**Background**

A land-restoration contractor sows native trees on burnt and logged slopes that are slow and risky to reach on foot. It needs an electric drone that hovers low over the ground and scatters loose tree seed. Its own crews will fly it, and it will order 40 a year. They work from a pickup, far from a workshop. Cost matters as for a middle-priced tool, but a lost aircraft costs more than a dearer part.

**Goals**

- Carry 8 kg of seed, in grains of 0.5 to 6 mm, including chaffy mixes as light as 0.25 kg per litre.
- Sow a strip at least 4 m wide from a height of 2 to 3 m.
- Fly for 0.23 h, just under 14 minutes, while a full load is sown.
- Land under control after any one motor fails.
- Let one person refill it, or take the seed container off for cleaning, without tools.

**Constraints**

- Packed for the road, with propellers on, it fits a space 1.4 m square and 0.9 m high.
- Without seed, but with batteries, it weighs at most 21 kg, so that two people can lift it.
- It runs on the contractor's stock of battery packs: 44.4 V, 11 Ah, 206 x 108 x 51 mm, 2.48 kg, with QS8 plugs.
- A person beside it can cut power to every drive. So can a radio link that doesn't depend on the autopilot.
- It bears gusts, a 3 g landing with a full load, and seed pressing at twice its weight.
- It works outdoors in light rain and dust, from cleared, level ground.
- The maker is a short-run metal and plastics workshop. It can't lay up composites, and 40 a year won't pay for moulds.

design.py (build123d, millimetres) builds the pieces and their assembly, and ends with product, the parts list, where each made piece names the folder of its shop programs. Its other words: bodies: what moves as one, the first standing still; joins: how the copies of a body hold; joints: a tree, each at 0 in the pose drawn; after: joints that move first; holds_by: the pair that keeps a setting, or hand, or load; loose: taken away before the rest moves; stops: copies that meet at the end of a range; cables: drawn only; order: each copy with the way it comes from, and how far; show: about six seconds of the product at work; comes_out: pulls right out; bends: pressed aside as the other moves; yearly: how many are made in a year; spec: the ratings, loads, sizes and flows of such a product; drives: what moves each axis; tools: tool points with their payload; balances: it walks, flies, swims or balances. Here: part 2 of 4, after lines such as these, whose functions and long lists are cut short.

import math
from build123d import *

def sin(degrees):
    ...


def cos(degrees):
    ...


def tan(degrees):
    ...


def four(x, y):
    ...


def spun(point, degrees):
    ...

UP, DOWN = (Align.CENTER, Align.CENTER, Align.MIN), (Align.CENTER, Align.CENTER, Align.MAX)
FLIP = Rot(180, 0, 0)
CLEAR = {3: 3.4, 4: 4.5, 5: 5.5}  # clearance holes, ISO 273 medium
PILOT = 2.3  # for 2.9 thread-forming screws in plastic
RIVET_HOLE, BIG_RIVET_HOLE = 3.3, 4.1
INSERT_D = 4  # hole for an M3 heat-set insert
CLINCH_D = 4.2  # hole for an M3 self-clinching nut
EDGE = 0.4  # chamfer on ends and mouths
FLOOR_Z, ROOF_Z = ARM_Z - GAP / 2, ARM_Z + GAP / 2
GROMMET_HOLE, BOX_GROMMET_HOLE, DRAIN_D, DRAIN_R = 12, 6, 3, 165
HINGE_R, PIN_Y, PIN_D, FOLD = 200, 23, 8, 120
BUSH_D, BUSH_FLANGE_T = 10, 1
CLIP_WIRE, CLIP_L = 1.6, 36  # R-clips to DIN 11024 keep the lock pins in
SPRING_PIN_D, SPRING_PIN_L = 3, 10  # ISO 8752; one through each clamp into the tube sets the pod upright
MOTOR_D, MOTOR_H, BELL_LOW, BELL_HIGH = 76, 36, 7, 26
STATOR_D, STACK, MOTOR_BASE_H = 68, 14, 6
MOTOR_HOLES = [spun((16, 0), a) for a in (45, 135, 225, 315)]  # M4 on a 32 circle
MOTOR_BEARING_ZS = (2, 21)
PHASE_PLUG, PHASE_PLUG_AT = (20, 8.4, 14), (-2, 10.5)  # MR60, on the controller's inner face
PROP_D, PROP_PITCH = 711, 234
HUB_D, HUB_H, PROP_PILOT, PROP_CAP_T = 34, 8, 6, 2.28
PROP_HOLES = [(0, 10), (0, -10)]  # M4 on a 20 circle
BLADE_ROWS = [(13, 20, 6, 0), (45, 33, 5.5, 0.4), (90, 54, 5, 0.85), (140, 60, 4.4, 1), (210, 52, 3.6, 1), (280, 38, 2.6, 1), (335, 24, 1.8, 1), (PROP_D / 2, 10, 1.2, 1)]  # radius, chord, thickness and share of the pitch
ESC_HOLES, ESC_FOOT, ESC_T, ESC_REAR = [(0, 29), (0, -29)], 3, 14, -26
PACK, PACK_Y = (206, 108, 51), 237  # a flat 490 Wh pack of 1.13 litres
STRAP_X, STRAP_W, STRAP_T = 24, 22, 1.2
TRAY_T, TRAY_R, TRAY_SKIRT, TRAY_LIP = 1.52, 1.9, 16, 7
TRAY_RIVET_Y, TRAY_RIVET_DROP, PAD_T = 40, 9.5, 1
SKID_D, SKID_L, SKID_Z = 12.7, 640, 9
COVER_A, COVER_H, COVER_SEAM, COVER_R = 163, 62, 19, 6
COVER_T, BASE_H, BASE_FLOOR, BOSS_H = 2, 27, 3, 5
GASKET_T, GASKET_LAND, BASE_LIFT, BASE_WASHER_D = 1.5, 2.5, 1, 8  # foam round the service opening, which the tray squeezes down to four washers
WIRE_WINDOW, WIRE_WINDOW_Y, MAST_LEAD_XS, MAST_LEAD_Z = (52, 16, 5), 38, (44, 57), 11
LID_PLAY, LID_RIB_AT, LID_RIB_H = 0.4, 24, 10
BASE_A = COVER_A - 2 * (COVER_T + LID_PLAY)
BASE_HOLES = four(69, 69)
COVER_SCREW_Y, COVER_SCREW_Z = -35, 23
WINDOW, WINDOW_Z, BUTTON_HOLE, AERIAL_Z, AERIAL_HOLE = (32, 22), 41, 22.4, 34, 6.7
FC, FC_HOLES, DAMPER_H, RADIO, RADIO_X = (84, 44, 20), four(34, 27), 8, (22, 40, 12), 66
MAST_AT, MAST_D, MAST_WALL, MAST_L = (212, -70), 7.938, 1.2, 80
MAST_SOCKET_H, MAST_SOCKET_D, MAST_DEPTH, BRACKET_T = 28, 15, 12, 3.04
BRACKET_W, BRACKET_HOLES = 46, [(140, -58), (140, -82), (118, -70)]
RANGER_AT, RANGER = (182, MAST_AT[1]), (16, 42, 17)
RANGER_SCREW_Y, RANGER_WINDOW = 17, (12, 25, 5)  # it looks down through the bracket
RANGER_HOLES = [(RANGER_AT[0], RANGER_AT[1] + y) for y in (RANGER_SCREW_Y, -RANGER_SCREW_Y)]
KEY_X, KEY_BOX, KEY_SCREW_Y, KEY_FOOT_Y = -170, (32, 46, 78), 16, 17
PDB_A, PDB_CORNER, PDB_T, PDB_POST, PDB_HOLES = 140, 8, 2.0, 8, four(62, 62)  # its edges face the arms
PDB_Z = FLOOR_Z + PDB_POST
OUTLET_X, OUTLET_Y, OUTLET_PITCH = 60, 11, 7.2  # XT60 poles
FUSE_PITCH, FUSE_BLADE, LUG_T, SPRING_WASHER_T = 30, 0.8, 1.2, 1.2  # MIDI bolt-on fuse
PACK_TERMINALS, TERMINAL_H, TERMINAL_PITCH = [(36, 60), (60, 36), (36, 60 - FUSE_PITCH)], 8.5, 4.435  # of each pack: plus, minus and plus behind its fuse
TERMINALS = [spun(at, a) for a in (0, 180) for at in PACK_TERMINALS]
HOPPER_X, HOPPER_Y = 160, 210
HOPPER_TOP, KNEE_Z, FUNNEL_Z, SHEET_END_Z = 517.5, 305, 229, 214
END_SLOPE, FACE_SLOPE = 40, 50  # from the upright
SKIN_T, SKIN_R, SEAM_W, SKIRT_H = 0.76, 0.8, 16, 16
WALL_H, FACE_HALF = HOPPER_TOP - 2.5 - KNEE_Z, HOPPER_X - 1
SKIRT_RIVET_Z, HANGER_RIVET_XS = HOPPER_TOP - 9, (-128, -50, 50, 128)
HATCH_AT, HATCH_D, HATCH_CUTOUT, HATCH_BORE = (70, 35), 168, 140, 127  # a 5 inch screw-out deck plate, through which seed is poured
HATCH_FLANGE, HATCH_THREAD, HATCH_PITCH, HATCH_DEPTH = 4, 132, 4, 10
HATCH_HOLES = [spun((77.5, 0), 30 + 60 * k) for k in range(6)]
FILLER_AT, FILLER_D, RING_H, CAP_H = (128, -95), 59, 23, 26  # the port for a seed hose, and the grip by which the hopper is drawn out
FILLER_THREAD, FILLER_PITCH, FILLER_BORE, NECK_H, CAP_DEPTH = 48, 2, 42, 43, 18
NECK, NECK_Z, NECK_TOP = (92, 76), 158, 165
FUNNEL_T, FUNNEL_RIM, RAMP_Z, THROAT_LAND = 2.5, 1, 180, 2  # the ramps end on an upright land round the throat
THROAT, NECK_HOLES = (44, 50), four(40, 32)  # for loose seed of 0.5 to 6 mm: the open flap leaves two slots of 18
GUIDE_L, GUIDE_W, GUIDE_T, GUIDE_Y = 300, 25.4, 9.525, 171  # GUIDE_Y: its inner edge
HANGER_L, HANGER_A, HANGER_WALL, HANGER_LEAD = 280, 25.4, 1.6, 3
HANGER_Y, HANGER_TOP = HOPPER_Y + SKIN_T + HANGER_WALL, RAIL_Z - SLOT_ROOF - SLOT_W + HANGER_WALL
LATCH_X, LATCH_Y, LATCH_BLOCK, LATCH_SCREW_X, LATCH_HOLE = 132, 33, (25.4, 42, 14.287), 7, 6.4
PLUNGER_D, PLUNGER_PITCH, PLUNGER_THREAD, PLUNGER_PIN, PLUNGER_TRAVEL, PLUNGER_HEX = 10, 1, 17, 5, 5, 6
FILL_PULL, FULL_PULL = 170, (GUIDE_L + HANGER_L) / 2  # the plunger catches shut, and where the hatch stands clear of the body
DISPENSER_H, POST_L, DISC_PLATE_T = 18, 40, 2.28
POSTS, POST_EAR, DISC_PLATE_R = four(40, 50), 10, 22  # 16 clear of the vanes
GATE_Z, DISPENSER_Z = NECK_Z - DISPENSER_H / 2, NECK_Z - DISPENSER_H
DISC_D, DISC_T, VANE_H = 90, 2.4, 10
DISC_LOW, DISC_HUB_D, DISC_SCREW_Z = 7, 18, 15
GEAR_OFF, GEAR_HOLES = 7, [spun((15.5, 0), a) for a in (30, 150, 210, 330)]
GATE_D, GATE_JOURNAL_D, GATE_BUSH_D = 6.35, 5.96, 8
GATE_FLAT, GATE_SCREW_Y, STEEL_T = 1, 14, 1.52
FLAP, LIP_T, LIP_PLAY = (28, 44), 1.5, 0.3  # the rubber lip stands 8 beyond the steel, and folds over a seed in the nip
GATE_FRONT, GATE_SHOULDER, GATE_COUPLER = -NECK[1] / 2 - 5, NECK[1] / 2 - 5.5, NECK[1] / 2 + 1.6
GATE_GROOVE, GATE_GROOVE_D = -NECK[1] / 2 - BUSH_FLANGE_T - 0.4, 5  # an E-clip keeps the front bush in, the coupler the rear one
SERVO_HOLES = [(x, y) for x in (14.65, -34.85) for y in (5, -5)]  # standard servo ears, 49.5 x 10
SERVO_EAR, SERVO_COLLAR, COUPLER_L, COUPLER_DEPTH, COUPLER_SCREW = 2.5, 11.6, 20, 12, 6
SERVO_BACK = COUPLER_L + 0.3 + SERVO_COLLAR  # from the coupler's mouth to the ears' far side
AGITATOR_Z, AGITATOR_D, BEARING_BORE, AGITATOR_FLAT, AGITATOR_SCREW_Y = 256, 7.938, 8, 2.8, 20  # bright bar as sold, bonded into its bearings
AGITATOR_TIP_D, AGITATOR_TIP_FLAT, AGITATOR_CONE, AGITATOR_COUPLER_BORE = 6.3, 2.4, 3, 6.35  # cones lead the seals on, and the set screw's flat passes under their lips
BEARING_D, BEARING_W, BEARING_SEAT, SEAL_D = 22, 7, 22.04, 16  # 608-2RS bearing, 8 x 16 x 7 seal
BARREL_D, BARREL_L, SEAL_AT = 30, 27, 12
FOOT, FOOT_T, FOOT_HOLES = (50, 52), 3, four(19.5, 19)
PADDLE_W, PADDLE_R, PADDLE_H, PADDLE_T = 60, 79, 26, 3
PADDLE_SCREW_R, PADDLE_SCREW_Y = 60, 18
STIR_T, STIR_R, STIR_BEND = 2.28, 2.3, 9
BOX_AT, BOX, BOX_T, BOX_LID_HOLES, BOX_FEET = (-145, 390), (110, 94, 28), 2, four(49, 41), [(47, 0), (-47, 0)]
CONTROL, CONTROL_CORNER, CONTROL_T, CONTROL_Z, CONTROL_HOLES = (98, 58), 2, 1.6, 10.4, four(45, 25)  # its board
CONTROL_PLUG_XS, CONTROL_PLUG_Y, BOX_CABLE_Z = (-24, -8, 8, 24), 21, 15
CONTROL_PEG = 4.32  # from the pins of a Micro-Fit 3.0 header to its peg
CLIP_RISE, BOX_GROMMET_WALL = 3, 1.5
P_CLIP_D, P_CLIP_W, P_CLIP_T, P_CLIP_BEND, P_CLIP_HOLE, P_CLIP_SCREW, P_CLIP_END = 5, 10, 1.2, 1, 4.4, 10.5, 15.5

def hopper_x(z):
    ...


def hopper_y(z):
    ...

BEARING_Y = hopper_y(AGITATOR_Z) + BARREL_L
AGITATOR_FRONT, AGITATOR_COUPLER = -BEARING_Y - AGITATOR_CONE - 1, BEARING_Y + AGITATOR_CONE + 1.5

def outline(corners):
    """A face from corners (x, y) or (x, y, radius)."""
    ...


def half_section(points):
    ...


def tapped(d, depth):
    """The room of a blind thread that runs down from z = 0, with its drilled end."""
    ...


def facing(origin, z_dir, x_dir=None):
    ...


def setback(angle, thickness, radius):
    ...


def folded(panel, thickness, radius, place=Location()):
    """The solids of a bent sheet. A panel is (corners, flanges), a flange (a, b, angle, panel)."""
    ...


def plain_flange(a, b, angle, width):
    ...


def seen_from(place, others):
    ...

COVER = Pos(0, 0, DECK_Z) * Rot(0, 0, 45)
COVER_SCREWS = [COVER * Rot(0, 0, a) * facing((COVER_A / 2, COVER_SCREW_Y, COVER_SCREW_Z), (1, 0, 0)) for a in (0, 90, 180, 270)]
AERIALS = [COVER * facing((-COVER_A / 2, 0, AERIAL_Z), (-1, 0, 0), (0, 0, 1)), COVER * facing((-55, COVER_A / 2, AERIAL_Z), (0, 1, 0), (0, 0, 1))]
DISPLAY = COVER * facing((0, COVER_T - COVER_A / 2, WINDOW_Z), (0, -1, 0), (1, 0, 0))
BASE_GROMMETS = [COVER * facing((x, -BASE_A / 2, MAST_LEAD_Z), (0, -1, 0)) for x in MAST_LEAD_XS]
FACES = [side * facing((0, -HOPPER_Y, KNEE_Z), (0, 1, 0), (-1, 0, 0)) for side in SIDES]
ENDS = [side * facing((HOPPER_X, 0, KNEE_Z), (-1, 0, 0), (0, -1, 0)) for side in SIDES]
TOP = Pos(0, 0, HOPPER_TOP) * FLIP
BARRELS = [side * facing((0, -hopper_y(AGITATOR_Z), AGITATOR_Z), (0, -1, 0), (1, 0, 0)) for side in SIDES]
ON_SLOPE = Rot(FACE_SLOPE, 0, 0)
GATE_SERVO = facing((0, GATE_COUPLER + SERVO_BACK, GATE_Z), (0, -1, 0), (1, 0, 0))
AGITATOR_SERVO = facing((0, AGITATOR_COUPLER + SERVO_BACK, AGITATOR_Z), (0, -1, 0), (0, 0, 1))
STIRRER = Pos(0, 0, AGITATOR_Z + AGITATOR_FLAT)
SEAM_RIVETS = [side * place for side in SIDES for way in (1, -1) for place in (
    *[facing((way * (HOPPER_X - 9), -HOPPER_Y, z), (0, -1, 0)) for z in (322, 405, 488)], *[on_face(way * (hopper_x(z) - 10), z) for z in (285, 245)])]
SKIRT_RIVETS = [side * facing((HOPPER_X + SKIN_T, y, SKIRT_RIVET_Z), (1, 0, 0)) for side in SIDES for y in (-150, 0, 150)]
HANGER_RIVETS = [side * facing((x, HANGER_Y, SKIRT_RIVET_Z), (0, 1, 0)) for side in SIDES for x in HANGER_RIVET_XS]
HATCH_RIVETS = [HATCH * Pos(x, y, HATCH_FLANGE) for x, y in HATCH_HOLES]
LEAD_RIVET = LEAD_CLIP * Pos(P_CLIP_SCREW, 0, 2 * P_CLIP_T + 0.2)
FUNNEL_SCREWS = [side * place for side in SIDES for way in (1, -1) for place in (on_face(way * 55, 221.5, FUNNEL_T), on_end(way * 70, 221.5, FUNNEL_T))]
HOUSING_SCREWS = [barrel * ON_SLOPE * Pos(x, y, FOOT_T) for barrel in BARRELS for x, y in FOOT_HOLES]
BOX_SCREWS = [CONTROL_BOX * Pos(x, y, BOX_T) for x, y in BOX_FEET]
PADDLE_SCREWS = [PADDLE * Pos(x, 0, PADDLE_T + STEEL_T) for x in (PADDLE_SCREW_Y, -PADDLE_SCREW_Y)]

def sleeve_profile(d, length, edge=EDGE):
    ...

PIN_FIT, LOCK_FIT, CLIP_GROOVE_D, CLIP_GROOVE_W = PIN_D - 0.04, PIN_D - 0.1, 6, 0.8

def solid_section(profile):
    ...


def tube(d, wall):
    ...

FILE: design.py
def make_avionics_base():
    """A tray that carries the avionics and shuts the service opening."""
    inner, underside = BASE_A - 2 * COVER_T, Plane.XY.offset(BASE_LIFT)
    with BuildPart() as base:
        with BuildSketch(underside):
            RectangleRounded(BASE_A, BASE_A, COVER_R - COVER_T)
            RectangleRounded(inner, inner, 2, mode=Mode.SUBTRACT)
            with PolarLocations(0, 4):
                with Locations((inner / 2 - 2, COVER_SCREW_Y)):
                    Rectangle(6, 8)
        extrude(amount=BASE_H - BASE_LIFT)
        with BuildSketch(underside):
            RectangleRounded(BASE_A, BASE_A, COVER_R - COVER_T)
            with Locations(*BASE_HOLES):
                Circle(CLEAR[3] / 2, mode=Mode.SUBTRACT)
            with PolarLocations(WIRE_WINDOW_Y, 2, 45):
                RectangleRounded(*WIRE_WINDOW, rotation=90, mode=Mode.SUBTRACT)
        extrude(amount=BASE_FLOOR - BASE_LIFT)
        with Locations(*[spun((*at, BASE_LIFT), -45) for at in FC_HOLES]):
            Cylinder(4.5, BOSS_H - BASE_LIFT, align=UP)
            Hole(INSERT_D / 2)
        with Locations(*seen_from(COVER, COVER_SCREWS)):
            Hole(PILOT / 2, 12)
        with Locations(*seen_from(COVER, BASE_GROMMETS)):
            Hole(BOX_GROMMET_HOLE / 2, 2 * COVER_T)
            with Locations((0, 0, -BOX_GROMMET_WALL)):
                Cylinder(5.5, COVER_T, align=DOWN, mode=Mode.SUBTRACT)
    return base.part


def make_avionics_lid():
    inner = COVER_A - 2 * COVER_T
    with BuildPart() as lid:
        with BuildSketch(Plane.XY.offset(COVER_SEAM)):
            RectangleRounded(COVER_A, COVER_A, COVER_R)
        extrude(amount=COVER_H - COVER_SEAM)
        chamfer(lid.faces().sort_by(Axis.Z)[-1].edges(), 1.2)
        with BuildSketch(Plane.XY.offset(COVER_SEAM)):
            RectangleRounded(inner, inner, COVER_R - COVER_T)
        extrude(amount=COVER_H - COVER_SEAM - COVER_T, mode=Mode.SUBTRACT)
        with BuildSketch(Plane.XY.offset(BASE_H)):  # ribs that stand on the base's rim
            with PolarLocations(0, 4):
                with Locations((inner / 2 - 2, 35), (inner / 2 - 2, -35)):
                    Rectangle(5, COVER_T)
        extrude(amount=COVER_H - BASE_H - 1.5)
        with BuildSketch(Plane.XY.offset(COVER_H - COVER_T)):  # ribs that bear a slap on the button
            with PolarLocations(LID_RIB_AT, 4):
                Rectangle(COVER_T, inner)
        extrude(amount=-LID_RIB_H)
        with Locations(*seen_from(COVER, [DISPLAY])):
            Box(*WINDOW, 3 * COVER_T, mode=Mode.SUBTRACT)
        with Locations(*seen_from(COVER, AERIALS)):
            Hole(AERIAL_HOLE / 2, 2 * COVER_T)
        with Locations(*seen_from(COVER, COVER_SCREWS)):
            Hole(CLEAR[3] / 2, COVER_T + 0.2)
        with Locations((0, 0, COVER_H)):
            Hole(BUTTON_HOLE / 2, 2 * COVER_T)
    return lid.part


def make_mast_bracket():
    (x, y), half = MAST_AT, BRACKET_W / 2
    with BuildPart() as bracket:
        with BuildSketch():
            add(outline([(110, y - half, 6), (x + 16, y - half, 14), (x + 16, y + half, 14), (110, y + half, 6)]))
            with Locations(*BRACKET_HOLES, *RANGER_HOLES):
                Circle(CLEAR[3] / 2, mode=Mode.SUBTRACT)
            with Locations(MAST_AT):
                Circle(CLEAR[4] / 2, mode=Mode.SUBTRACT)
            with Locations(RANGER_AT):
                RectangleRounded(*RANGER_WINDOW, mode=Mode.SUBTRACT)
        extrude(amount=BRACKET_T)
    return bracket.part


MAST_SOCKET_PROFILE = [(MAST_SOCKET_D / 2, 0), (MAST_SOCKET_D / 2, 8), (6, 18), (6, MAST_SOCKET_H - 0.5), (5.5, MAST_SOCKET_H)]
MAST_BORE, MAST_TAP = 8.2, 9


def make_mast_socket():
    with BuildPart() as socket:
        revolve(half_section([(0, 0), *MAST_SOCKET_PROFILE, (0, MAST_SOCKET_H)]), Axis.Z)
        with Locations((0, 0, MAST_SOCKET_H)):
            Hole(MAST_BORE / 2, MAST_DEPTH)
        with Locations(FLIP):
            add(tapped(4, MAST_TAP), mode=Mode.SUBTRACT)
    return socket.part


def make_mast():
    with BuildPart() as mast:
        extrude(tube(MAST_D, MAST_WALL), MAST_L)
    return mast.part


def make_key_housing():
    length, width, height = KEY_BOX
    with BuildPart() as housing:
        with BuildSketch():
            RectangleRounded(length, width, 4)
            RectangleRounded(length - 4, width - 4, 2, mode=Mode.SUBTRACT)
            with Locations((0, KEY_SCREW_Y + 1), (0, -KEY_SCREW_Y - 1)):
                Rectangle(8, 9)
        extrude(amount=height - 3)
        with BuildSketch(Plane.XY.offset(height - 3)):
            RectangleRounded(length, width, 4)
            Rectangle(11.5, 23, mode=Mode.SUBTRACT)  # XT90E panel socket
        extrude(amount=3)
        with Locations(*[Pos(0, way * KEY_SCREW_Y, height) for way in (1, -1)], *[Pos(0, way * KEY_FOOT_Y, 0) * FLIP for way in (1, -1)]):
            Hole(PILOT / 2, 10)
    return housing.part


def make_distribution_board():
    with BuildPart() as board:
        with BuildSketch():
            RectangleRounded(PDB_A, PDB_A, PDB_CORNER)
            with Locations(*PDB_HOLES):
                Circle(1.6, mode=Mode.SUBTRACT)
            with Locations(*TERMINALS):
                Circle(2.65, mode=Mode.SUBTRACT)
                with GridLocations(TERMINAL_PITCH, TERMINAL_PITCH, 3, 3):
                    Circle(0.925, mode=Mode.SUBTRACT)
            with PolarLocations(OUTLET_X, 4):
                with Locations((0, OUTLET_Y), (0, -OUTLET_Y)):
                    with GridLocations(0, OUTLET_PITCH, 1, 2):
                        Circle(1.35, mode=Mode.SUBTRACT)
        extrude(amount=PDB_T)
    return board.part


# Hopper
def slope_of(half, angle, across):
    """The sloping flange under a wall of that half width: where it starts, its length, and how much it narrows each side."""
    start = setback(angle, SKIN_T, SKIN_R)
    length = (KNEE_Z - SHEET_END_Z) / cos(angle) - start
    return start, length, length * cos(angle) * tan(across)


def face_panel():
    half = FACE_HALF
    start, length, narrow = slope_of(half, FACE_SLOPE, END_SLOPE)
    slope = ([(0, 0), (2 * half, 0), (2 * half - narrow, length), (narrow, length)], [])
    return [(-half, start), (half, start), (half, WALL_H), (-half, WALL_H)], [((-half, start), (half, start), FACE_SLOPE, slope)]


def end_panel():
    half, corner = HOPPER_Y - 2 * SKIN_T - SKIN_R, math.degrees(math.acos(sin(FACE_SLOPE) * sin(END_SLOPE)))
    start, length, narrow = slope_of(half, END_SLOPE, FACE_SLOPE)
    lean = narrow / length
    foot = HOPPER_Y - SKIN_T / cos(FACE_SLOPE) - setback(corner, SKIN_T, SKIN_R) * math.hypot(1, lean) - lean * start
    right, left = [(2 * foot - lean * y, y) for y in (9, length - 22)], [(lean * y, y) for y in (length - 22, 9)]
    slope = ([(0, 0), (2 * foot, 0), (2 * foot - narrow, length), (narrow, length)], [plain_flange(*right, corner, SEAM_W), plain_flange(*left, corner, SEAM_W)])
    seams = [plain_flange((half, 4), (half, WALL_H), 90, SEAM_W), plain_flange((-half, WALL_H), (-half, 4), 90, SEAM_W)]
    return [(-foot, start), (foot, start), (half, 4), (half, WALL_H), (-half, WALL_H), (-half, 4)], [*seams, ((-foot, start), (foot, start), END_SLOPE, slope)]


def top_panel():
    corners = four(HOPPER_X - SKIN_R, HOPPER_Y - SKIN_R)
    return corners, [plain_flange(corners[k - 1], corners[k], 90, SKIRT_H - SKIN_R - SKIN_T) for k in (0, 2, 1, 3)]


def hopper_wall(panel, place, screws):
    sheet = folded(panel, SKIN_T, SKIN_R)
    with BuildPart() as wall:
        add(sheet)
        with Locations(*seen_from(place, SEAM_RIVETS + SKIRT_RIVETS + HANGER_RIVETS)):
            Hole(RIVET_HOLE / 2, HANGER_WALL + 3 * SKIN_T)
        with Locations(*seen_from(place, screws)):
            Hole(CLEAR[3] / 2, 5)
    return wall.part


def make_hopper_face():
    wall = hopper_wall(face_panel(), FACES[0], FUNNEL_SCREWS + HOUSING_SCREWS)
    with BuildPart() as face:
        add(wall)
        with BuildSketch(Plane(FACES[0].inverse() * BARRELS[0] * ON_SLOPE)):
            SlotOverall(21, 12, rotation=90)  # for the agitator shaft
        extrude(amount=2 * SKIN_T, both=True, mode=Mode.SUBTRACT)
    return face.part


def make_hopper_end():
    return hopper_wall(end_panel(), ENDS[0], FUNNEL_SCREWS)


def make_hopper_box_end():
    wall = hopper_wall(end_panel(), ENDS[1], FUNNEL_SCREWS + BOX_SCREWS)
    with BuildPart() as end:
        add(wall)
        with Locations(*seen_from(ENDS[1], [LEAD_RIVET])):
            Hole(BIG_RIVET_HOLE / 2, 5)
    return end.part


def make_hopper_top():
    sheet = folded(top_panel(), SKIN_T, SKIN_R)
    with BuildPart() as top:
        add(sheet)
        with BuildSketch():
            with Locations((HATCH_AT[0], -HATCH_AT[1])):
                Circle(HATCH_CUTOUT / 2)
            with Locations((FILLER_AT[0], -FILLER_AT[1])):
                Circle(FILLER_THREAD / 2 + 0.25)
        extrude(amount=SKIN_T, mode=Mode.SUBTRACT)
        with Locations(*seen_from(TOP, SKIRT_RIVETS + HANGER_RIVETS + HATCH_RIVETS)):
            Hole(RIVET_HOLE / 2, HATCH_FLANGE + 2 * SKIN_T)
    return top.part


LATCH_HOLES = [(way * x, HANGER_Y - GUIDE_Y - LATCH_Y) for way in (1, -1) for x in (LATCH_X, LATCH_X - FILL_PULL)]  # one hanger serves both sides


def make_hanger():
    """Drawn from its outer corner: y along the leg that runs in the guide, z down the hopper's wall."""
    with BuildPart() as hanger:
        with BuildSketch(Plane.YZ):
            Polygon((0, 0), (HANGER_A, 0), (HANGER_A, HANGER_WALL), (HANGER_WALL, HANGER_WALL), (HANGER_WALL, HANGER_A), (0, HANGER_A), align=None)
        extrude(amount=HANGER_L / 2, both=True)
        chamfer(hanger.edges().filter_by(Axis.Z).group_by(Axis.Y)[-1], HANGER_LEAD)
        with Locations(*LATCH_HOLES):
            Hole(LATCH_HOLE / 2)
        with Locations(*[facing((x, 0, HANGER_TOP - SKIRT_RIVET_Z), (0, 1, 0)) for x in HANGER_RIVET_XS]):
            Hole(RIVET_HOLE / 2)
    return hanger.part


NECK_FLANGE, NECK_RELIEF, THREAD_DEPTH, RING_EDGE, CAP_EDGE, CAP_RELIEF_D = 3, 4, 1.3, 0.8, 2, FILLER_THREAD + 0.6


def make_filler_neck():
    radius, root, bore = FILLER_THREAD / 2, FILLER_THREAD / 2 - THREAD_DEPTH, FILLER_BORE / 2
    with BuildPart() as neck:
        revolve(half_section([(bore, -NECK_FLANGE), (FILLER_D / 2, -NECK_FLANGE), (FILLER_D / 2, 0), (root, 0), (root, NECK_RELIEF), (radius, NECK_RELIEF),
                              (radius, NECK_H - THREAD_DEPTH), (root, NECK_H), (bore, NECK_H)]), Axis.Z)
    return neck.part


def make_filler_ring():
    with BuildPart() as ring:
        revolve(half_section([(FILLER_THREAD / 2, 0), *sleeve_profile(FILLER_D, RING_H, RING_EDGE), (FILLER_THREAD / 2, RING_H)]), Axis.Z)
    return ring.part


def make_filler_cap():
    radius, relief = FILLER_THREAD / 2, CAP_RELIEF_D / 2
    with BuildPart() as cap:
        revolve(half_section([(radius, 0), *sleeve_profile(FILLER_D, CAP_H, CAP_EDGE), (0, CAP_H), (0, CAP_DEPTH), (relief, CAP_DEPTH), (relief, CAP_DEPTH - NECK_RELIEF), (radius, CAP_DEPTH - NECK_RELIEF)]), Axis.Z)
    return cap.part


def funnel_section(z, wall=0):
    return Plane.XY.offset(z) * outline(four(hopper_x(z) + wall / cos(END_SLOPE), hopper_y(z) + wall / cos(FACE_SLOPE)))


def make_funnel():
    """Drawn at its height in the product."""
    with BuildPart() as funnel:
        loft([funnel_section(NECK_Z, FUNNEL_T), funnel_section(FUNNEL_Z - FUNNEL_RIM, FUNNEL_T)], ruled=True)
        extrude(funnel_section(FUNNEL_Z - FUNNEL_RIM, FUNNEL_T), FUNNEL_RIM)
        with BuildSketch(Plane.XY.offset(NECK_Z)):
            RectangleRounded(*NECK, 5)
        extrude(amount=NECK_TOP - NECK_Z + 2)
        throat = [Plane.XY.offset(z) * outline(four(THROAT[0] / 2, THROAT[1] / 2)) for z in (NECK_Z, NECK_Z + THROAT_LAND)]
        loft([*throat, funnel_section(RAMP_Z), funnel_section(FUNNEL_Z + 1)], ruled=True, mode=Mode.SUBTRACT)
        with Locations(*FUNNEL_SCREWS):
            Hole(CLEAR[3] / 2, 2 * FUNNEL_T)
        with Locations(*[Pos(x, y, NECK_Z) * FLIP for x, y in NECK_HOLES]):
            Hole(INSERT_D / 2, 7.5)
    return funnel.part


def servo_posts(length):
    """The two posts under a servo's ears, in the servo's own frame."""
    with BuildPart() as posts:
        with Locations((15.5, 0, SERVO_EAR), (-35.7, 0, SERVO_EAR)):
            Box(10, DISPENSER_H, length, align=UP)
        with Locations(*[Pos(x, y, SERVO_EAR) * FLIP for x, y in SERVO_HOLES]):
            Hole(PILOT / 2, 10)
    return posts.part


def make_dispenser_body():
    """Drawn about the gate's axis."""
    posts = Pos(0, 0, -GATE_Z) * GATE_SERVO * servo_posts(SERVO_BACK + 2)
    with BuildPart() as dispenser:
        with BuildSketch():
            RectangleRounded(*NECK, 5)
            Rectangle(*THROAT, mode=Mode.SUBTRACT)
            with Locations((34, 0), (-34, 0)):
                RectangleRounded(18, THROAT[1], 3, mode=Mode.SUBTRACT)
            with Locations(*[(x, y - math.copysign(POST_EAR, y)) for x, y in POSTS]):
                SlotCenterToCenter(2 * POST_EAR, POST_EAR, rotation=90)
        extrude(amount=DISPENSER_H / 2, both=True)
        add(posts)
        with Locations(*NECK_HOLES, *POSTS):
            Hole(CLEAR[3] / 2)
        Cylinder(GATE_BUSH_D / 2, NECK[1], rotation=(90, 0, 0), mode=Mode.SUBTRACT)
    return dispenser.part


GATE_END, GATE_SET_FLAT, SET_FLAT_L = GATE_COUPLER + COUPLER_DEPTH, 2.3, 7


def journal_profile(end):
    """From an end of the gate shaft to its shoulder."""
    way, radius = math.copysign(1, end), GATE_JOURNAL_D / 2
    return [(radius - 0.6, end), (radius, end - way * 1.2), (radius, way * GATE_SHOULDER), (GATE_D / 2, way * (GATE_SHOULDER - 0.2))]


def make_gate_shaft():
    with BuildPart() as shaft:
        revolve(solid_section(journal_profile(GATE_FRONT) + journal_profile(GATE_END)[::-1]), Axis.Z)
        with Locations((0, 0, GATE_GROOVE)):  # for an E-clip to DIN 6799
            Cylinder(GATE_D, CLIP_GROOVE_W, align=DOWN, mode=Mode.SUBTRACT)
            Cylinder(GATE_GROOVE_D / 2, CLIP_GROOVE_W, align=DOWN)
        for x, z, length in ((GATE_FLAT, 0, THROAT[1]), (GATE_SET_FLAT, GATE_COUPLER + COUPLER_SCREW, SET_FLAT_L)):
            with Locations(facing((x, 0, z), (1, 0, 0), (0, 0, 1))):
                Box(length, GATE_D, GATE_D, align=UP, mode=Mode.SUBTRACT)
        with Locations(*[facing((0, 0, z), (1, 0, 0)) for z in (GATE_SCREW_Y, -GATE_SCREW_Y)]):
            Hole(3 / 2)
    return shaft.part


def make_gate_flap():
    with BuildPart() as flap:
        with BuildSketch():
            RectangleRounded(*FLAP, 2)
            with Locations((0, GATE_SCREW_Y), (0, -GATE_SCREW_Y)):
                Circle(CLEAR[3] / 2, mode=Mode.SUBTRACT)
        extrude(amount=STEEL_T)
    return flap.part


def make_gate_lip():
    with BuildPart() as lip:
        with BuildSketch():
            RectangleRounded(THROAT[0] - 2 * LIP_PLAY, THROAT[1] - 2 * LIP_PLAY, 0.8)
            with Locations((0, GATE_SCREW_Y), (0, -GATE_SCREW_Y)):
                Circle(3, mode=Mode.SUBTRACT)  # the screws' heads locate it
        extrude(amount=LIP_T)
    return lip.part


def make_disc_motor_plate():
    """A spider, so that no seed lies on it."""
    with BuildPart() as plate:
        with BuildSketch():
            with Locations((0, -GEAR_OFF)):
                Circle(DISC_PLATE_R)
            for post in POSTS[:2]:
                SlotCenterPoint((0, 0), post, POST_EAR)
            Circle(6.2, mode=Mode.SUBTRACT)
            with Locations(*POSTS, *[(x, y - GEAR_OFF) for x, y in GEAR_HOLES]):
                Circle(CLEAR[3] / 2, mode=Mode.SUBTRACT)
        extrude(amount=DISC_PLATE_T)
    return plate.part


def make_spreading_disc():
    """Drawn on the gear motor's shaft: a 6 mm D bore."""
    hub, rim = DISC_HUB_D / 2, DISC_D / 2
    with BuildPart() as disc:
        revolve(half_section([(0, DISC_LOW), (rim, DISC_LOW), (rim, DISC_LOW + DISC_T), (hub, DISC_LOW + DISC_T), (hub, 19), (4.5, 21), (0, 21)]), Axis.Z)
        for k in range(8):
            with BuildSketch(Plane.XZ.rotated((0, 0, 22.5 + 45 * k))):
                Polygon((hub + 4, DISC_LOW + 1), (rim - 0.5, DISC_LOW + 1), (rim - 0.5, DISC_LOW + VANE_H), (hub + 8, DISC_LOW + VANE_H), (hub + 4, DISC_LOW + VANE_H - 3), align=None)
            extrude(amount=1, both=True)
        with Locations((0, 0, DISC_LOW)):
            Cylinder(3.1, 2.2, align=UP, mode=Mode.SUBTRACT)
        with BuildSketch():
            Circle(3.1)
            with Locations((0, 2.6 + 1)):
                Rectangle(7, 2, mode=Mode.SUBTRACT)
        extrude(amount=22, mode=Mode.SUBTRACT)
        with Locations(facing((0, hub, DISC_SCREW_Z), (0, 1, 0))):
            CounterBoreHole(CLEAR[3] / 2, INSERT_D / 2, 4.5, hub)
    return disc.part


AGITATOR_END, STIRRER_FLAT_L = AGITATOR_COUPLER + COUPLER_DEPTH, PADDLE_W + 2


def agitator_tip(end, shoulder):
    """From an end of the agitator shaft to the top of its cone."""
    way, radius = math.copysign(1, end), AGITATOR_TIP_D / 2
    journal = [(radius, end)] if end != shoulder else []
    return [*journal, (radius, shoulder), (AGITATOR_D / 2, shoulder - way * AGITATOR_CONE)]


AGITATOR_TIPS = agitator_tip(AGITATOR_FRONT, AGITATOR_FRONT), agitator_tip(AGITATOR_END, AGITATOR_COUPLER - 0.5)


def make_agitator_shaft():
    with BuildPart() as shaft:
        revolve(solid_section(AGITATOR_TIPS[0] + AGITATOR_TIPS[1][::-1]), Axis.Z)
        for place, length in ((facing((AGITATOR_FLAT, 0, 0), (1, 0, 0), (0, 0, 1)), STIRRER_FLAT_L), (facing((0, AGITATOR_TIP_FLAT, AGITATOR_COUPLER + COUPLER_SCREW), (0, 1, 0), (0, 0, 1)), SET_FLAT_L)):
            with Locations(place):
                Box(length, AGITATOR_D, AGITATOR_D, align=UP, mode=Mode.SUBTRACT)
        with Locations(*[facing((0, 0, z), (1, 0, 0)) for z in (AGITATOR_SCREW_Y, -AGITATOR_SCREW_Y)]):
            Hole(4 / 2)
    return shaft.part


def stirrer_panel():
    half = PADDLE_W / 2
    return [(-7, -half, 2), (STIR_BEND, -half), (STIR_BEND, half), (-7, half, 2)], [plain_flange((STIR_BEND, -half), (STIR_BEND, half), -90, PADDLE_SCREW_R + 8)]


def make_agitator_arm():
    sheet = folded(stirrer_panel(), STIR_T, STIR_R)
    with BuildPart() as arm:
        add(sheet)
        with Locations((0, AGITATOR_SCREW_Y, 0), (0, -AGITATOR_SCREW_Y, 0)):
            Hole(CLEAR[4] / 2)
        with Locations(*seen_from(STIRRER, PADDLE_SCREWS)):
            Hole(CLEAR[3] / 2, 8)
        with BuildSketch(Plane.YZ.offset(STIR_BEND)):
            with Locations((0, -32)):
                RectangleRounded(36, 36, 6)
        extrude(amount=STIR_R + 2 * STIR_T, mode=Mode.SUBTRACT)
    return arm.part


def make_paddle():
    with BuildPart() as paddle:
        with BuildSketch():
            with Locations((0, PADDLE_R - PADDLE_SCREW_R - PADDLE_H / 2)):
                RectangleRounded(PADDLE_W, PADDLE_H, 3)
            with Locations((PADDLE_SCREW_Y, 0), (-PADDLE_SCREW_Y, 0)):
                Circle(CLEAR[3] / 2, mode=Mode.SUBTRACT)
        extrude(amount=PADDLE_T)
    return paddle.part


def make_paddle_strip():
    with BuildPart() as strip:
        with BuildSketch():
            RectangleRounded(PADDLE_W - 4, 12, 3)
            with Locations((PADDLE_SCREW_Y, 0), (-PADDLE_SCREW_Y, 0)):
                Circle(CLEAR[3] / 2, mode=Mode.SUBTRACT)
        extrude(amount=STEEL_T)
    return strip.part


def agitator_housing(mount=None):
    """A barrel for a 608 bearing and an 8 x 16 x 7 seal, on a foot that lies on the hopper's slope."""
    seat, floor = BEARING_SEAT / 2, BARREL_L - BEARING_W
    with BuildPart() as housing:
        with BuildSketch(Plane.XY.offset(BARREL_L)):
            Circle(BARREL_D / 2)
            Rectangle(BARREL_D, FOOT[1] / 2 * cos(FACE_SLOPE), align=(Align.CENTER, Align.MIN))
        extrude(amount=-2 * BARREL_L)
        if mount:
            add(mount)
        with BuildSketch(Plane(ON_SLOPE)):
            RectangleRounded(*FOOT, 5)
            with Locations(*FOOT_HOLES):
                Circle(CLEAR[3] / 2, mode=Mode.SUBTRACT)
        extrude(amount=FOOT_T)
        split(bisect_by=Plane(ON_SLOPE), keep=Keep.TOP)
        revolve(half_section([(0, -20), (4.6, -20), (4.6, SEAL_AT), (SEAL_D / 2, SEAL_AT), (SEAL_D / 2, floor - 1), (9.5, floor - 1), (9.5, floor), (seat, floor), (seat, BARREL_L - 0.5),
                              (seat + 0.5, BARREL_L), (seat + 0.5, 3 * BARREL_L), (0, 3 * BARREL_L)]), Axis.Z, mode=Mode.SUBTRACT)
    return housing.part


def make_bearing_housing():
    return agitator_housing()


def make_drive_housing():
    reach = AGITATOR_COUPLER + SERVO_BACK - SERVO_EAR - BEARING_Y
    posts = BARRELS[1].inverse() * AGITATOR_SERVO * servo_posts(reach + 1)
    with BuildPart() as mount:
        add(posts)
        with Locations((0, -10.1, BARREL_L)):
            Box(DISPENSER_H, 61.2, 10, align=DOWN)
    return agitator_housing(mount.part)


def make_control_box():
    length, width, height = BOX
    with BuildPart() as box:
        with BuildSketch():
            RectangleRounded(length, width, 6)
        extrude(amount=height)
        with BuildSketch(Plane.XY.offset(BOX_T)):
            RectangleRounded(length - 2 * BOX_T, width - 2 * BOX_T, 6 - BOX_T)
            with Locations(*BOX_LID_HOLES):
                Circle(4.6, mode=Mode.SUBTRACT)
        extrude(amount=height, mode=Mode.SUBTRACT)
        with Locations(*CONTROL_HOLES):
            Cylinder(3.5, CONTROL_Z, align=UP)
        with Locations(*[(x, y, CONTROL_Z) for x, y in CONTROL_HOLES]):
            Hole(PILOT / 2, 9)
        with Locations(*[(x, y, height) for x, y in BOX_LID_HOLES]):
            Hole(PILOT / 2, 10)
        with Locations(*BOX_FEET):
            Hole(CLEAR[3] / 2)
        with Locations(facing((0, width / 2, BOX_CABLE_Z), (0, 1, 0))):
            Hole(6.15, 2 * BOX_T)  # M12 gland
        with Locations(*[facing((x, -width / 2, BOX_CABLE_Z), (0, -1, 0)) for x in CONTROL_PLUG_XS]):
            Hole(BOX_GROMMET_HOLE / 2, 2 * BOX_T)
            with Locations((0, 0, -BOX_GROMMET_WALL)):
                Cylinder(5.5, BOX_T, align=DOWN, mode=Mode.SUBTRACT)
    return box.part


def make_control_box_lid():
    length, width, _ = BOX
    with BuildPart() as lid:
        with BuildSketch():
            RectangleRounded(length, width, 6)
        extrude(amount=BOX_T)
        chamfer(lid.faces().sort_by(Axis.Z)[-1].edges(), 0.6)
        with BuildSketch():  # lips that locate it
            for size, edge, turn in ((length, width, 0), (width, length, 90)):
                with Locations(*[Rot(0, 0, turn + a) * Pos(0, edge / 2 - BOX_T - 1.05, 0) for a in (0, 180)]):
                    Rectangle(size - 26, 1.5)
        extrude(amount=-2)
        with Locations(*BOX_LID_HOLES):
            Hole(CLEAR[3] / 2)
    return lid.part


def make_payload_board():
    with BuildPart() as board:
        with BuildSketch():
            RectangleRounded(*CONTROL, CONTROL_CORNER)
            with Locations(*CONTROL_HOLES):
                Circle(1.6, mode=Mode.SUBTRACT)
            with Locations((CONTROL_PLUG_XS[0], -CONTROL_PLUG_Y - CONTROL_PEG)):
                Circle(1.5, mode=Mode.SUBTRACT)
        extrude(amount=CONTROL_T)
    return board.part


# Bought: fasteners
def hexagon(across_flats):
    return outline([spun((across_flats / math.sqrt(3), 0), 60 * k) for k in range(6)])

def shank(d, length):
    return [(0, -length), (0.38 * d, -length), (d / 2, 0.12 * d - length), (d / 2, 0)]


def make_cap_screw(d, length):
    head, key = {3: (5.5, 2.5), 4: (7, 3), 5: (8.5, 4)}[d]
    with BuildPart() as screw:
        revolve(half_section([*shank(d, length), (head / 2, 0), (head / 2, 0.9 * d), (0.45 * head, d), (0, d)]), Axis.Z)
        extrude(Plane.XY.offset(d) * hexagon(key), -0.55 * d, mode=Mode.SUBTRACT)
    return screw.part


def make_button_screw(d, length):
    head, height, key = 1.9 * d, 0.55 * d, {3: 2, 4: 2.5, 5: 3}[d]
    with BuildPart() as screw:
        with BuildSketch(Plane.XZ):
            with BuildLine():
                Polyline((0.4 * d, height), (0, height), *shank(d, length), (head / 2, 0), (head / 2, 0.15 * height))
                ThreePointArc((head / 2, 0.15 * height), (0.37 * head, 0.66 * height), (0.4 * d, height))
            make_face()
        revolve(axis=Axis.Z)
        extrude(Plane.XY.offset(height) * hexagon(key), -0.35 * d, mode=Mode.SUBTRACT)
    return screw.part


def make_tapping_screw(length):
    with BuildPart() as screw:
        revolve(half_section([(0, -length), (0.3, -length), (1.45, 2.3 - length), (1.45, 0), (2.75, 0), (2.75, 1.4), (1.8, 2.4), (0, 2.4)]), Axis.Z)
        with Locations(Pos(0, 0, 2.4), Pos(0, 0, 2.4) * Rot(0, 0, 90)):
            Box(3, 0.7, 2.6, mode=Mode.SUBTRACT)
    return screw.part


def make_set_screw(d, length):
    with BuildPart() as screw:
        revolve(half_section([*shank(d, length), (0, 0)]), Axis.Z)
        extrude(hexagon(d / 2), -d / 2, mode=Mode.SUBTRACT)
    return screw.part


def make_spring_pin():
    with BuildPart() as pin:
        Cylinder(SPRING_PIN_D / 2, SPRING_PIN_L, align=DOWN)
        chamfer(pin.edges().filter_by(GeomType.CIRCLE), 0.6, 0.3)
        Hole(SPRING_PIN_D / 2 - 0.6)
        with Locations((0, -SPRING_PIN_D / 2, 0)):
            Box(0.36, SPRING_PIN_D, SPRING_PIN_L, align=DOWN, mode=Mode.SUBTRACT)
    return pin.part


def make_lock_nut(d):
    flats = {3: 5.5, 4: 7}[d]
    with BuildPart() as nut:
        extrude(hexagon(flats), 0.8 * d)
        Cone(0.49 * flats, 0.4 * flats, d + 1, align=UP)
        Hole(d / 2)
    return nut.part


def make_ring(bore, d, height):
    with BuildPart() as ring:
        Cylinder(d / 2, height, align=UP)
        Hole(bore / 2)
    return ring.part


def make_insert(length):
    with BuildPart() as insert:
        Cylinder(INSERT_D / 2, length, align=DOWN)
        Hole(3 / 2)
    return insert.part


def make_clinch_nut():
    with BuildPart() as nut:
        revolve(half_section([(1.5, -0.9), (CLINCH_D / 2, -0.9), (CLINCH_D / 2, 0), (3.15, 0), (3.15, 1.5), (1.5, 1.5)]), Axis.Z)
    return nut.part


def make_e_clip(groove, d):
    with BuildPart() as clip:
        with BuildSketch():
            Circle(d / 2)
            Circle(groove / 2, mode=Mode.SUBTRACT)
            Rectangle(d, 0.85 * groove, align=(Align.MIN, Align.CENTER), mode=Mode.SUBTRACT)
        extrude(amount=0.7)
    return clip.part


def make_rivet(d, grip):
    """A dome-head blind rivet as set."""
    with BuildPart() as rivet:
        revolve(half_section([(0, 0.1 * d), (0.3 * d, 0.1 * d), (0.3 * d, 0.4 * d), (0.68 * d, 0.32 * d), (1.03 * d, 0.14 * d), (1.03 * d, 0), (d / 2, 0), (d / 2, -grip), (0.72 * d, -grip - 0.15 * d),
                              (0.72 * d, -grip - 0.5 * d), (0.5 * d, -grip - d), (0, -grip - d)]), Axis.Z)
    return rivet.part


def make_plunger_body():
    with BuildPart() as body:
        Cylinder(PLUNGER_D / 2, PLUNGER_THREAD, align=DOWN)
        chamfer(body.edges().group_by(Axis.Z)[0], 0.6 * PLUNGER_PITCH)
        extrude(hexagon(13), PLUNGER_HEX)
        Hole(PLUNGER_PIN / 2 + 0.03)
    return body.part


def make_plunger():
    low, radius, height = PLUNGER_HEX + 0.3, 10.5, 20  # the knob
    with BuildPart() as plunger:
        with Locations((0, 0, low + 1)):
            Cylinder(PLUNGER_PIN / 2, PLUNGER_THREAD + PLUNGER_TRAVEL + low + 1, align=DOWN)
        chamfer(plunger.edges().group_by(Axis.Z)[0], EDGE)
        with BuildSketch(Plane.XZ):
            with BuildLine():
                neck = Spline((0.62 * radius, low), (0.94 * radius, low + 0.55 * height), tangents=((-0.1, 1), (1, 0.9)))
                rim = ThreePointArc(neck @ 1, (radius, low + 0.65 * height), (0.93 * radius, low + 0.76 * height))
                crown = Spline(rim @ 1, (0, low + height), tangents=((-0.6, 0.5), (-1, 0)))
                Polyline(crown @ 1, (0, low), neck @ 0)
            make_face()
        revolve(axis=Axis.Z)
    return plunger.part


def make_hatch_ring():
    seat, spigot, thread_r = HATCH_THREAD / 2 + 3.3, HATCH_CUTOUT / 2 - 0.4, HATCH_THREAD / 2
    with BuildPart() as ring:
        revolve(half_section([(seat, HATCH_FLANGE), (HATCH_D / 2 - 2, HATCH_FLANGE), (HATCH_D / 2, 2), (HATCH_D / 2, 0), (spigot, 0), (spigot, -HATCH_DEPTH - 2), (HATCH_BORE / 2, -HATCH_DEPTH - 2),
                              (HATCH_BORE / 2, -HATCH_DEPTH), (thread_r, -HATCH_DEPTH), (thread_r, 2), (seat, 2)]), Axis.Z)
        with Locations(*HATCH_HOLES):
            Hole(RIVET_HOLE / 2)
    return ring.part


def make_hatch_lid():
    rim, thread_r, low = HATCH_THREAD / 2 + 3, HATCH_THREAD / 2, 2 - HATCH_DEPTH
    with BuildPart() as lid:
        revolve(half_section([(0, low), (thread_r, low), (thread_r, 2), (rim, 2), (rim, HATCH_FLANGE), (thread_r - 3, HATCH_FLANGE), (thread_r - 4, low + 2.5), (0, low + 2.5)]), Axis.Z)
        with Locations((0, 0, low)):
            Box(HATCH_THREAD - 4, 8, HATCH_FLANGE - low, align=UP)  # the grip
    return lid.part


def make_flanged_bush(bore, d, flange, length):
    with BuildPart() as bush:
        low = BUSH_FLANGE_T - length
        revolve(half_section([(bore / 2, low), (d / 2 - 0.3, low), (d / 2, low + 0.5), (d / 2, 0), (flange / 2, 0), (flange / 2, BUSH_FLANGE_T), (bore / 2, BUSH_FLANGE_T)]), Axis.Z)
    return bush.part


def make_grommet(hole, panel):
    """A push-in grommet, its far lip coned."""
    bore, flange, lip = {6: (4, 9, 1.5), 12: (8, 16, 2)}[hole]
    with BuildPart() as grommet:
        Cylinder(flange / 2, lip, align=UP)
        fillet(grommet.edges().filter_by(GeomType.CIRCLE), 0.4 * lip)
        Cylinder(hole / 2, panel, align=DOWN)
        with Locations((0, 0, -panel)):
            Cone(hole / 2 - 0.3, hole / 2 + 0.7 * lip, lip, align=DOWN)
        Hole(bore / 2)
    return grommet.part


CABLE_TIE_BUNDLE, CABLE_TIE_W, CABLE_TIE_T = P_CLIP_D, 3.6, 1.2  # round the payload cable, behind its grommet
CABLE_TIE_HEAD_L, CABLE_TIE_HEAD_W, CABLE_TIE_HEAD_H = 6.4, 6.2, 4.6


def make_cable_tie():
    r = CABLE_TIE_BUNDLE / 2
    with BuildPart() as tie:
        with Locations((-r - CABLE_TIE_T / 2, 0, -r - CABLE_TIE_HEAD_H / 2)):
            Box(CABLE_TIE_HEAD_L, CABLE_TIE_HEAD_W, CABLE_TIE_HEAD_H)
            fillet(tie.edges().filter_by(Axis.Z), CABLE_TIE_HEAD_L / 5)
            fillet(tie.faces().sort_by(Axis.Z)[0].edges(), CABLE_TIE_T / 3)
            Box(CABLE_TIE_T * 2, CABLE_TIE_W + 0.6, CABLE_TIE_HEAD_H, mode=Mode.SUBTRACT)  # the slot for the tail
            Box(CABLE_TIE_T, CABLE_TIE_W, CABLE_TIE_HEAD_H)  # the tail, cut flush
        with BuildSketch(Plane.XZ):
            Circle(r + CABLE_TIE_T)
            with Locations((-(r + CABLE_TIE_T) / 2, -(r + CABLE_TIE_T) / 2)):
                Rectangle(r + CABLE_TIE_T, r + CABLE_TIE_T)
            Circle(r, mode=Mode.SUBTRACT)
            with Locations((-r / 2, -r / 2)):
                Rectangle(r, r, mode=Mode.SUBTRACT)
        extrude(amount=CABLE_TIE_W / 2, both=True)
    return tie.part


def make_cable_clip():
    with BuildPart() as clip:
        Box(10, 10, 1, align=UP)
        Box(5, 5.4, CLIP_RISE + 2.6, align=UP)
        with Locations((0, 0, CLIP_RISE)):
            Cylinder(1.5, 10, rotation=(0, 90, 0), mode=Mode.SUBTRACT)
            Box(10, 1.4, 3, align=UP, mode=Mode.SUBTRACT)
    return clip.part


def make_p_clip():
    """The cable runs along y."""
    loop, bend, upper = (P_CLIP_D + P_CLIP_T) / 2, P_CLIP_BEND + P_CLIP_T / 2, 1.5 * P_CLIP_T + 0.2
    middle = loop + P_CLIP_T / 2
    fall = math.degrees(math.asin((middle - upper - bend) / (loop + bend)))
    knee = (loop + bend) * cos(fall)
    with BuildPart() as clip:
        with BuildLine(Plane.XZ) as band:
            Line((P_CLIP_END, P_CLIP_T / 2), (0, P_CLIP_T / 2))
            CenterArc((0, middle), loop, -90, -270 - fall)
            CenterArc((knee, upper + bend), bend, 180 - fall, 90 + fall)
            Line((knee, upper), (P_CLIP_END, upper))
        with BuildSketch(Plane((P_CLIP_END, 0, P_CLIP_T / 2), (0, 1, 0), (-1, 0, 0))):
            Rectangle(P_CLIP_W, P_CLIP_T)
        sweep(path=band.line)
        with Locations((P_CLIP_SCREW, 0)):
            Hole(P_CLIP_HOLE / 2)
        fillet(clip.edges().filter_by(Axis.Z).group_by(Axis.X)[-1], 0.4 * P_CLIP_W)
    return clip.part


def make_r_clip():
    """The straight leg lies on x in the pin's cross hole, the waved leg grips the pin."""
    grip, loop, bend, y = (PIN_D + CLIP_WIRE) / 2 + 0.05, 2.4 * CLIP_WIRE, 2 * CLIP_WIRE, 3.2 * CLIP_WIRE
    x = math.sqrt((grip + bend) ** 2 - y ** 2)
    back = -x - math.sqrt((bend + loop) ** 2 - (y - loop) ** 2)
    outer, inner, tip = loop / (loop + bend), grip / (grip + bend), CLIP_L + back - loop - CLIP_WIRE / 2
    with BuildPart() as clip:
        with BuildLine() as wire:
            arc = Line((tip, 0), (back, 0))
            for point in ((back - outer * (x + back), loop + outer * (y - loop)), (-inner * x, inner * y), (inner * x, inner * y), (x + 0.77 * bend, y - 0.64 * bend)):
                arc = TangentArc(arc @ 1, point, tangent=arc % 1)
        with BuildSketch(Plane((tip, 0, 0), z_dir=(-1, 0, 0))):
            Circle(CLIP_WIRE / 2)
        sweep(path=wire.line)
    return clip.part


def make_seal():
    with BuildPart() as seal:
        revolve(half_section([(AGITATOR_D / 2, 1), (4.8, 0), (5.6, 0), (5.6, 5.5), (6.8, 5.5), (6.8, 0), (8, 0), (8, 7), (4.6, 7), (4.6, 2.5), (AGITATOR_D / 2, 1.6)]), Axis.Z)
    return seal.part


def make_gland():
    with BuildPart() as gland:
        revolve(half_section([(0, -8), (6, -8), (6, 5.5), (8.3, 5.5), (8.3, 17), (6, 22), (0, 22)]), Axis.Z)
        extrude(hexagon(15), 3.5)
        Hole(P_CLIP_D / 2 + 0.1)
    return gland.part


def make_gland_nut():
    with BuildPart() as nut:
        extrude(hexagon(17), 5)
        Hole(6)
    return nut.part


def make_skid_cap():
    """Moulded 3 % under the tube's size."""
    bore = 0.97 * SKID_D / 2
    with BuildPart() as cap:
        revolve(half_section([(0, 0), (bore, 0), (bore, -20), (7.8, -20), (7.8, 0.5), (6.3, 2), (0, 2)]), Axis.Z)
    return cap.part


# Bought: rotor drive
def make_motor_stator():
    with BuildPart() as stator:
        with BuildSketch():
            Circle(26)
            with Locations(*MOTOR_HOLES):
                Circle(2, mode=Mode.SUBTRACT)
        extrude(amount=MOTOR_BASE_H)
        Cylinder(12.5, BELL_HIGH + 1, align=UP)
        Hole(8.2)
        for z, length in ((0, MOTOR_BEARING_ZS[0] + 6), (MOTOR_BEARING_ZS[1], 6)):
            with Locations((0, 0, z)):
                Cylinder(9.5, length, align=UP, mode=Mode.SUBTRACT)
    return stator.part


def make_motor_windings():
    with BuildPart() as windings:
        low, radius = (BELL_LOW + BELL_HIGH - STACK) / 2, STATOR_D / 2
        revolve(half_section([(12.5, low), (19, low), (19, BELL_LOW), (radius - 2, BELL_LOW), (radius - 2, low), (radius, low), (radius, low + STACK), (radius - 2, low + STACK), (radius - 2, BELL_HIGH),
                              (19, BELL_HIGH), (19, low + STACK), (12.5, low + STACK)]), Axis.Z)
        with PolarLocations(radius - 4, 24, 7.5):
            Box(12, 1.4, 3 * BELL_HIGH, mode=Mode.SUBTRACT)
    return windings.part


def make_motor_magnet_ring():
    with BuildPart() as ring:
        with Locations((0, 0, BELL_LOW)):
            Cylinder(MOTOR_D / 2, BELL_HIGH - BELL_LOW, align=UP)
        Hole(STATOR_D / 2 + 0.3)
    return ring.part


def make_motor_rotor():
    radius = MOTOR_D / 2
    with BuildPart() as rotor:
        revolve(half_section([(0, 1), (4, 1), (4, BELL_HIGH + 1), (6, BELL_HIGH + 1), (6, BELL_HIGH + 2.5), (15, BELL_HIGH + 2.5), (17, MOTOR_H - 3.5), (radius - 4, BELL_HIGH + 1.5), (radius - 4, BELL_HIGH), (radius, BELL_HIGH),
                              (radius, BELL_HIGH + 2.5), (HUB_D / 2, MOTOR_H - 1), (HUB_D / 2, MOTOR_H), (PROP_PILOT / 2, MOTOR_H), (PROP_PILOT / 2, MOTOR_H + 5), (0, MOTOR_H + 5)]), Axis.Z)
        with BuildSketch(Plane.XY.offset(BELL_HIGH)):
            with PolarLocations(26.5, 6):
                RectangleRounded(11, 15, 4)
        extrude(amount=MOTOR_H, mode=Mode.SUBTRACT)
        with Locations(*[(x, y, MOTOR_H) for x, y in PROP_HOLES]):
            Hole(2, 7)
    return rotor.part


def blade_section(radius, chord, thickness, share, sense):
    """A cambered aerofoil whose nose leads and rides high."""
    angle = share * math.degrees(math.atan(PROP_PITCH / (2 * math.pi * radius)))
    camber = 0.04 * chord * share

    def point(along, side):
        rise = 4 * camber * along * (1 - along) - camber / 2 + side * (1.25 * thickness * math.sqrt(along) * (1 - along) + 0.2 * along)
        y, z = spun(((0.42 - along) * chord, rise), angle)
        return radius, sense * y, z

    stations = (1, 0.75, 0.5, 0.3, 0.14, 0.04)
    points = [*[point(a, 1) for a in stations], point(0, 0), *[point(a, -1) for a in stations[::-1]]]
    return Wire([Edge.make_spline([Vector(p) for p in points], parameters=list(range(len(points)))), Edge.make_line(points[-1], points[0])])


def make_propeller(sense):
    blade = Solid.make_loft([blade_section(*row, sense) for row in BLADE_ROWS])
    with BuildPart() as propeller:
        Cylinder(HUB_D / 2, HUB_H)
        with PolarLocations(0, 2):
            add(blade)
        Hole(PROP_PILOT / 2 + 0.03)
        with Locations(*PROP_HOLES):
            Hole(2.1)
    return propeller.part


PHASE_SOCKET = facing((*PHASE_PLUG_AT, -ESC_FOOT - ESC_T - PHASE_PLUG[1] / 2 - 0.5), (1, 0, 0), (0, 1, 0))


def make_motor_controller():
    with BuildPart() as controller:
        with Locations((0, 0, -ESC_FOOT)):
            Box(-2 * ESC_REAR, 40, ESC_T, align=DOWN)
            with Locations(*[(x, way * 20, -ESC_T / 2) for x in (-18, -12, 12, 18) for way in (1, -1)]):
                Box(3, 6, 2 * ESC_T, mode=Mode.SUBTRACT)
        with BuildSketch():
            SlotOverall(67, 10, rotation=90)
            with Locations(*ESC_HOLES):
                Circle(CLEAR[3] / 2, mode=Mode.SUBTRACT)
        extrude(amount=-ESC_FOOT)
        with BuildSketch(Plane(PHASE_SOCKET)):
            with Locations((0, 0.5)):
                Rectangle(PHASE_PLUG[0] - 1, PHASE_PLUG[1] + 1)
        extrude(amount=-8)
        extrude(PHASE_SOCKET * keyed(PHASE_PLUG[0] - 2.4, PHASE_PLUG[1] - 2.4), 7)
    return controller.part


def make_phase_plug():
    width, height, length = PHASE_PLUG
    with BuildPart() as plug:
        extrude(keyed(width, height), length)
        extrude(keyed(width - 2.4, height - 2.4), 7.2, mode=Mode.SUBTRACT)
    return plug.part


# Bought: supply and avionics
def make_case(size, edge=2):
    with BuildPart() as case:
        Box(*size, align=UP)
        fillet(case.edges().filter_by(Axis.Z), edge)
    return case.part


def make_battery():
    with BuildPart() as battery:
        Box(*PACK, align=UP)
        fillet(battery.edges(), 5)
    return battery.part


def make_strap():
    half, top = PACK[1] / 2, TRAY_T + PAD_T + PACK[2]
    with BuildPart() as strap:
        with BuildSketch(Plane.YZ):
            add(outline([(-half - STRAP_T, -STRAP_T, STRAP_T), (half + STRAP_T, -STRAP_T, STRAP_T), (half + STRAP_T, top + STRAP_T, 5 + STRAP_T), (-half - STRAP_T, top + STRAP_T, 5 + STRAP_T)]))
            add(outline([(-half, 0), (half, 0), (half, top, 5), (-half, top, 5)]), mode=Mode.SUBTRACT)
        extrude(amount=STRAP_W / 2, both=True)
    return strap.part


def keyed(width, height):
    """The outline of an XT plug: two cut corners at the minus pole."""
    cut = 0.3 * height
    return outline([(-width / 2, -height / 2), (width / 2 - cut, -height / 2), (width / 2, cut - height / 2), (width / 2, height / 2 - cut), (width / 2 - cut, height / 2), (-width / 2, height / 2)])


def make_plug_pair(width, height, length):
    with BuildPart() as pair:
        extrude(keyed(width, height), length / 2, both=True)
        with BuildSketch():
            Rectangle(2 * width, 2 * height)
            Rectangle(width - 2, height - 2, mode=Mode.SUBTRACT)
        extrude(amount=0.5, mode=Mode.SUBTRACT)
    return pair.part


def make_outlet():
    with BuildPart() as outlet:
        with Locations((-2, 0, 0)):
            Box(10, 15.6, 8.4, align=(Align.MIN, Align.CENTER, Align.MIN))
        extrude(Plane.YZ.offset(8) * Pos(0, 4.2) * keyed(13.4, 6), 7.4)
    return outlet.part


def make_outlet_plug():
    with BuildPart() as plug:
        extrude(Plane.YZ.offset(8) * Pos(0, 4.2) * keyed(15.6, 8.2), 20)
        extrude(Plane.YZ.offset(8) * Pos(0, 4.2) * keyed(13.4, 6), 7.6, mode=Mode.SUBTRACT)
    return plug.part


def make_terminal():
    with BuildPart() as terminal:
        Box(10, 10, TERMINAL_H, align=UP)
        Hole(2.5)
    return terminal.part


def make_lug():
    with BuildPart() as lug:
        with BuildSketch():
            with Locations((-5, 0)):
                SlotOverall(21, 11)
            Circle(2.65, mode=Mode.SUBTRACT)
        extrude(amount=LUG_T)
        with Locations((-16, 0, 4)):
            Cylinder(4, 12, rotation=(0, 90, 0))
    return lug.part


def make_fuse():
    with BuildPart() as fuse:
        with BuildSketch():
            RectangleRounded(FUSE_PITCH + 11, 12, 2)
            with GridLocations(FUSE_PITCH, 0, 2, 1):
                Circle(2.7, mode=Mode.SUBTRACT)
        extrude(amount=FUSE_BLADE)
        Box(16, 12, 8)
    return fuse.part


LEAD_Z = PDB_Z + PDB_T + TERMINAL_H + FUSE_BLADE + 4


def make_current_sensor():
    with BuildPart() as sensor:
        Box(14, 21, LEAD_Z - FLOOR_Z + 10, align=UP)
        with Locations(facing((0, 0, LEAD_Z - FLOOR_Z), (1, 0, 0))):
            Hole(5)
    return sensor.part


def make_key_socket():
    with BuildPart() as socket:
        with BuildSketch():
            RectangleRounded(14, 40, 4)
            with Locations((0, KEY_SCREW_Y), (0, -KEY_SCREW_Y)):
                Circle(1.6, mode=Mode.SUBTRACT)
        extrude(amount=2.5)
        Box(11, 22.5, 14, align=DOWN)
        extrude(keyed(18.5, 8).rotate(Axis.Z, 90), 13)
    return socket.part


def make_loop_key():
    with BuildPart() as key:
        with BuildSketch(Plane.XZ):
            add(outline([(-7, 0), (7, 0), (15, 14, 6), (15, 64, 13), (-15, 64, 13), (-15, 14, 6)]))
            with Locations((0, 39)):
                SlotOverall(32, 12, rotation=90, mode=Mode.SUBTRACT)
        extrude(amount=11.5, both=True)
        extrude(keyed(18.5, 8).rotate(Axis.Z, 90), 11, mode=Mode.SUBTRACT)
    return key.part


def make_flight_controller():
    with BuildPart() as controller:
        with BuildSketch():
            RectangleRounded(*FC[:2], 4)
        extrude(amount=FC[2])
        chamfer(controller.faces().sort_by(Axis.Z)[-1].edges(), 1.5)
        with BuildSketch():
            with Locations(*[(x, y * 0.88) for x, y in FC_HOLES]):
                SlotOverall(15, 8, rotation=90)
            with Locations(*FC_HOLES):
                Circle(CLEAR[3] / 2, mode=Mode.SUBTRACT)
        extrude(amount=2)
    return controller.part


def make_damper():
    with BuildPart() as damper:
        revolve(half_section([*shank(3, 5), (4, 0), (4, 1), (3.4, DAMPER_H / 2), (4, DAMPER_H - 1), (4, DAMPER_H), (1.5, DAMPER_H), (1.5, DAMPER_H - 4.5), (0, DAMPER_H - 4.5)]), Axis.Z)
    return damper.part


def make_aerial():
    with BuildPart() as aerial:
        Cylinder(3.175, 7, align=DOWN)
        Cylinder(4.5, 16, align=UP)
        with Locations(facing((0, 0, 11), (1, 0, 0))):
            add(Solid.revolve(half_section([(0, -5.5), (4.8, -5.5), (4.8, 22), (3.6, 30), (2.8, 82), (0, 84)]), 360, Axis.Z))
    return aerial.part


def make_panel_nut(flats, bore, height):
    with BuildPart() as nut:
        extrude(hexagon(flats), height)
        Hole(bore / 2)
    return nut.part


def make_stop_button():
    with BuildPart() as button:
        revolve(half_section([(0, -24), (11, -24), (11, 0), (19, 0), (19, 2.5), (14, 4), (12.5, 8), (7, 10.5), (0, 11)]), Axis.Z)
    return button.part


def make_display():
    with BuildPart() as display:
        Box(WINDOW[0] + 8, WINDOW[1] + 4, 5, align=DOWN)
        Box(WINDOW[0] - 0.6, WINDOW[1] - 0.6, COVER_T - 0.3, align=UP)
    return display.part


def make_satellite_receiver():
    with BuildPart() as receiver:
        revolve(half_section([*shank(4, 7), (27, 0), (30, 3), (30, 9), (26, 14), (14, 16), (0, 16.5)]), Axis.Z)
    return receiver.part


def make_rangefinder():
    with BuildPart() as ranger:
        with BuildSketch():
            RectangleRounded(*RANGER[:2], 4)
        extrude(amount=RANGER[2])
        with Locations((0, RANGER_SCREW_Y), (0, -RANGER_SCREW_Y)):
            Cylinder(3 / 2, 6, align=UP, mode=Mode.SUBTRACT)
        with Locations((0, 6.5), (0, -6.5)):
            Cylinder(5, 1, align=UP, mode=Mode.SUBTRACT)
    return ranger.part
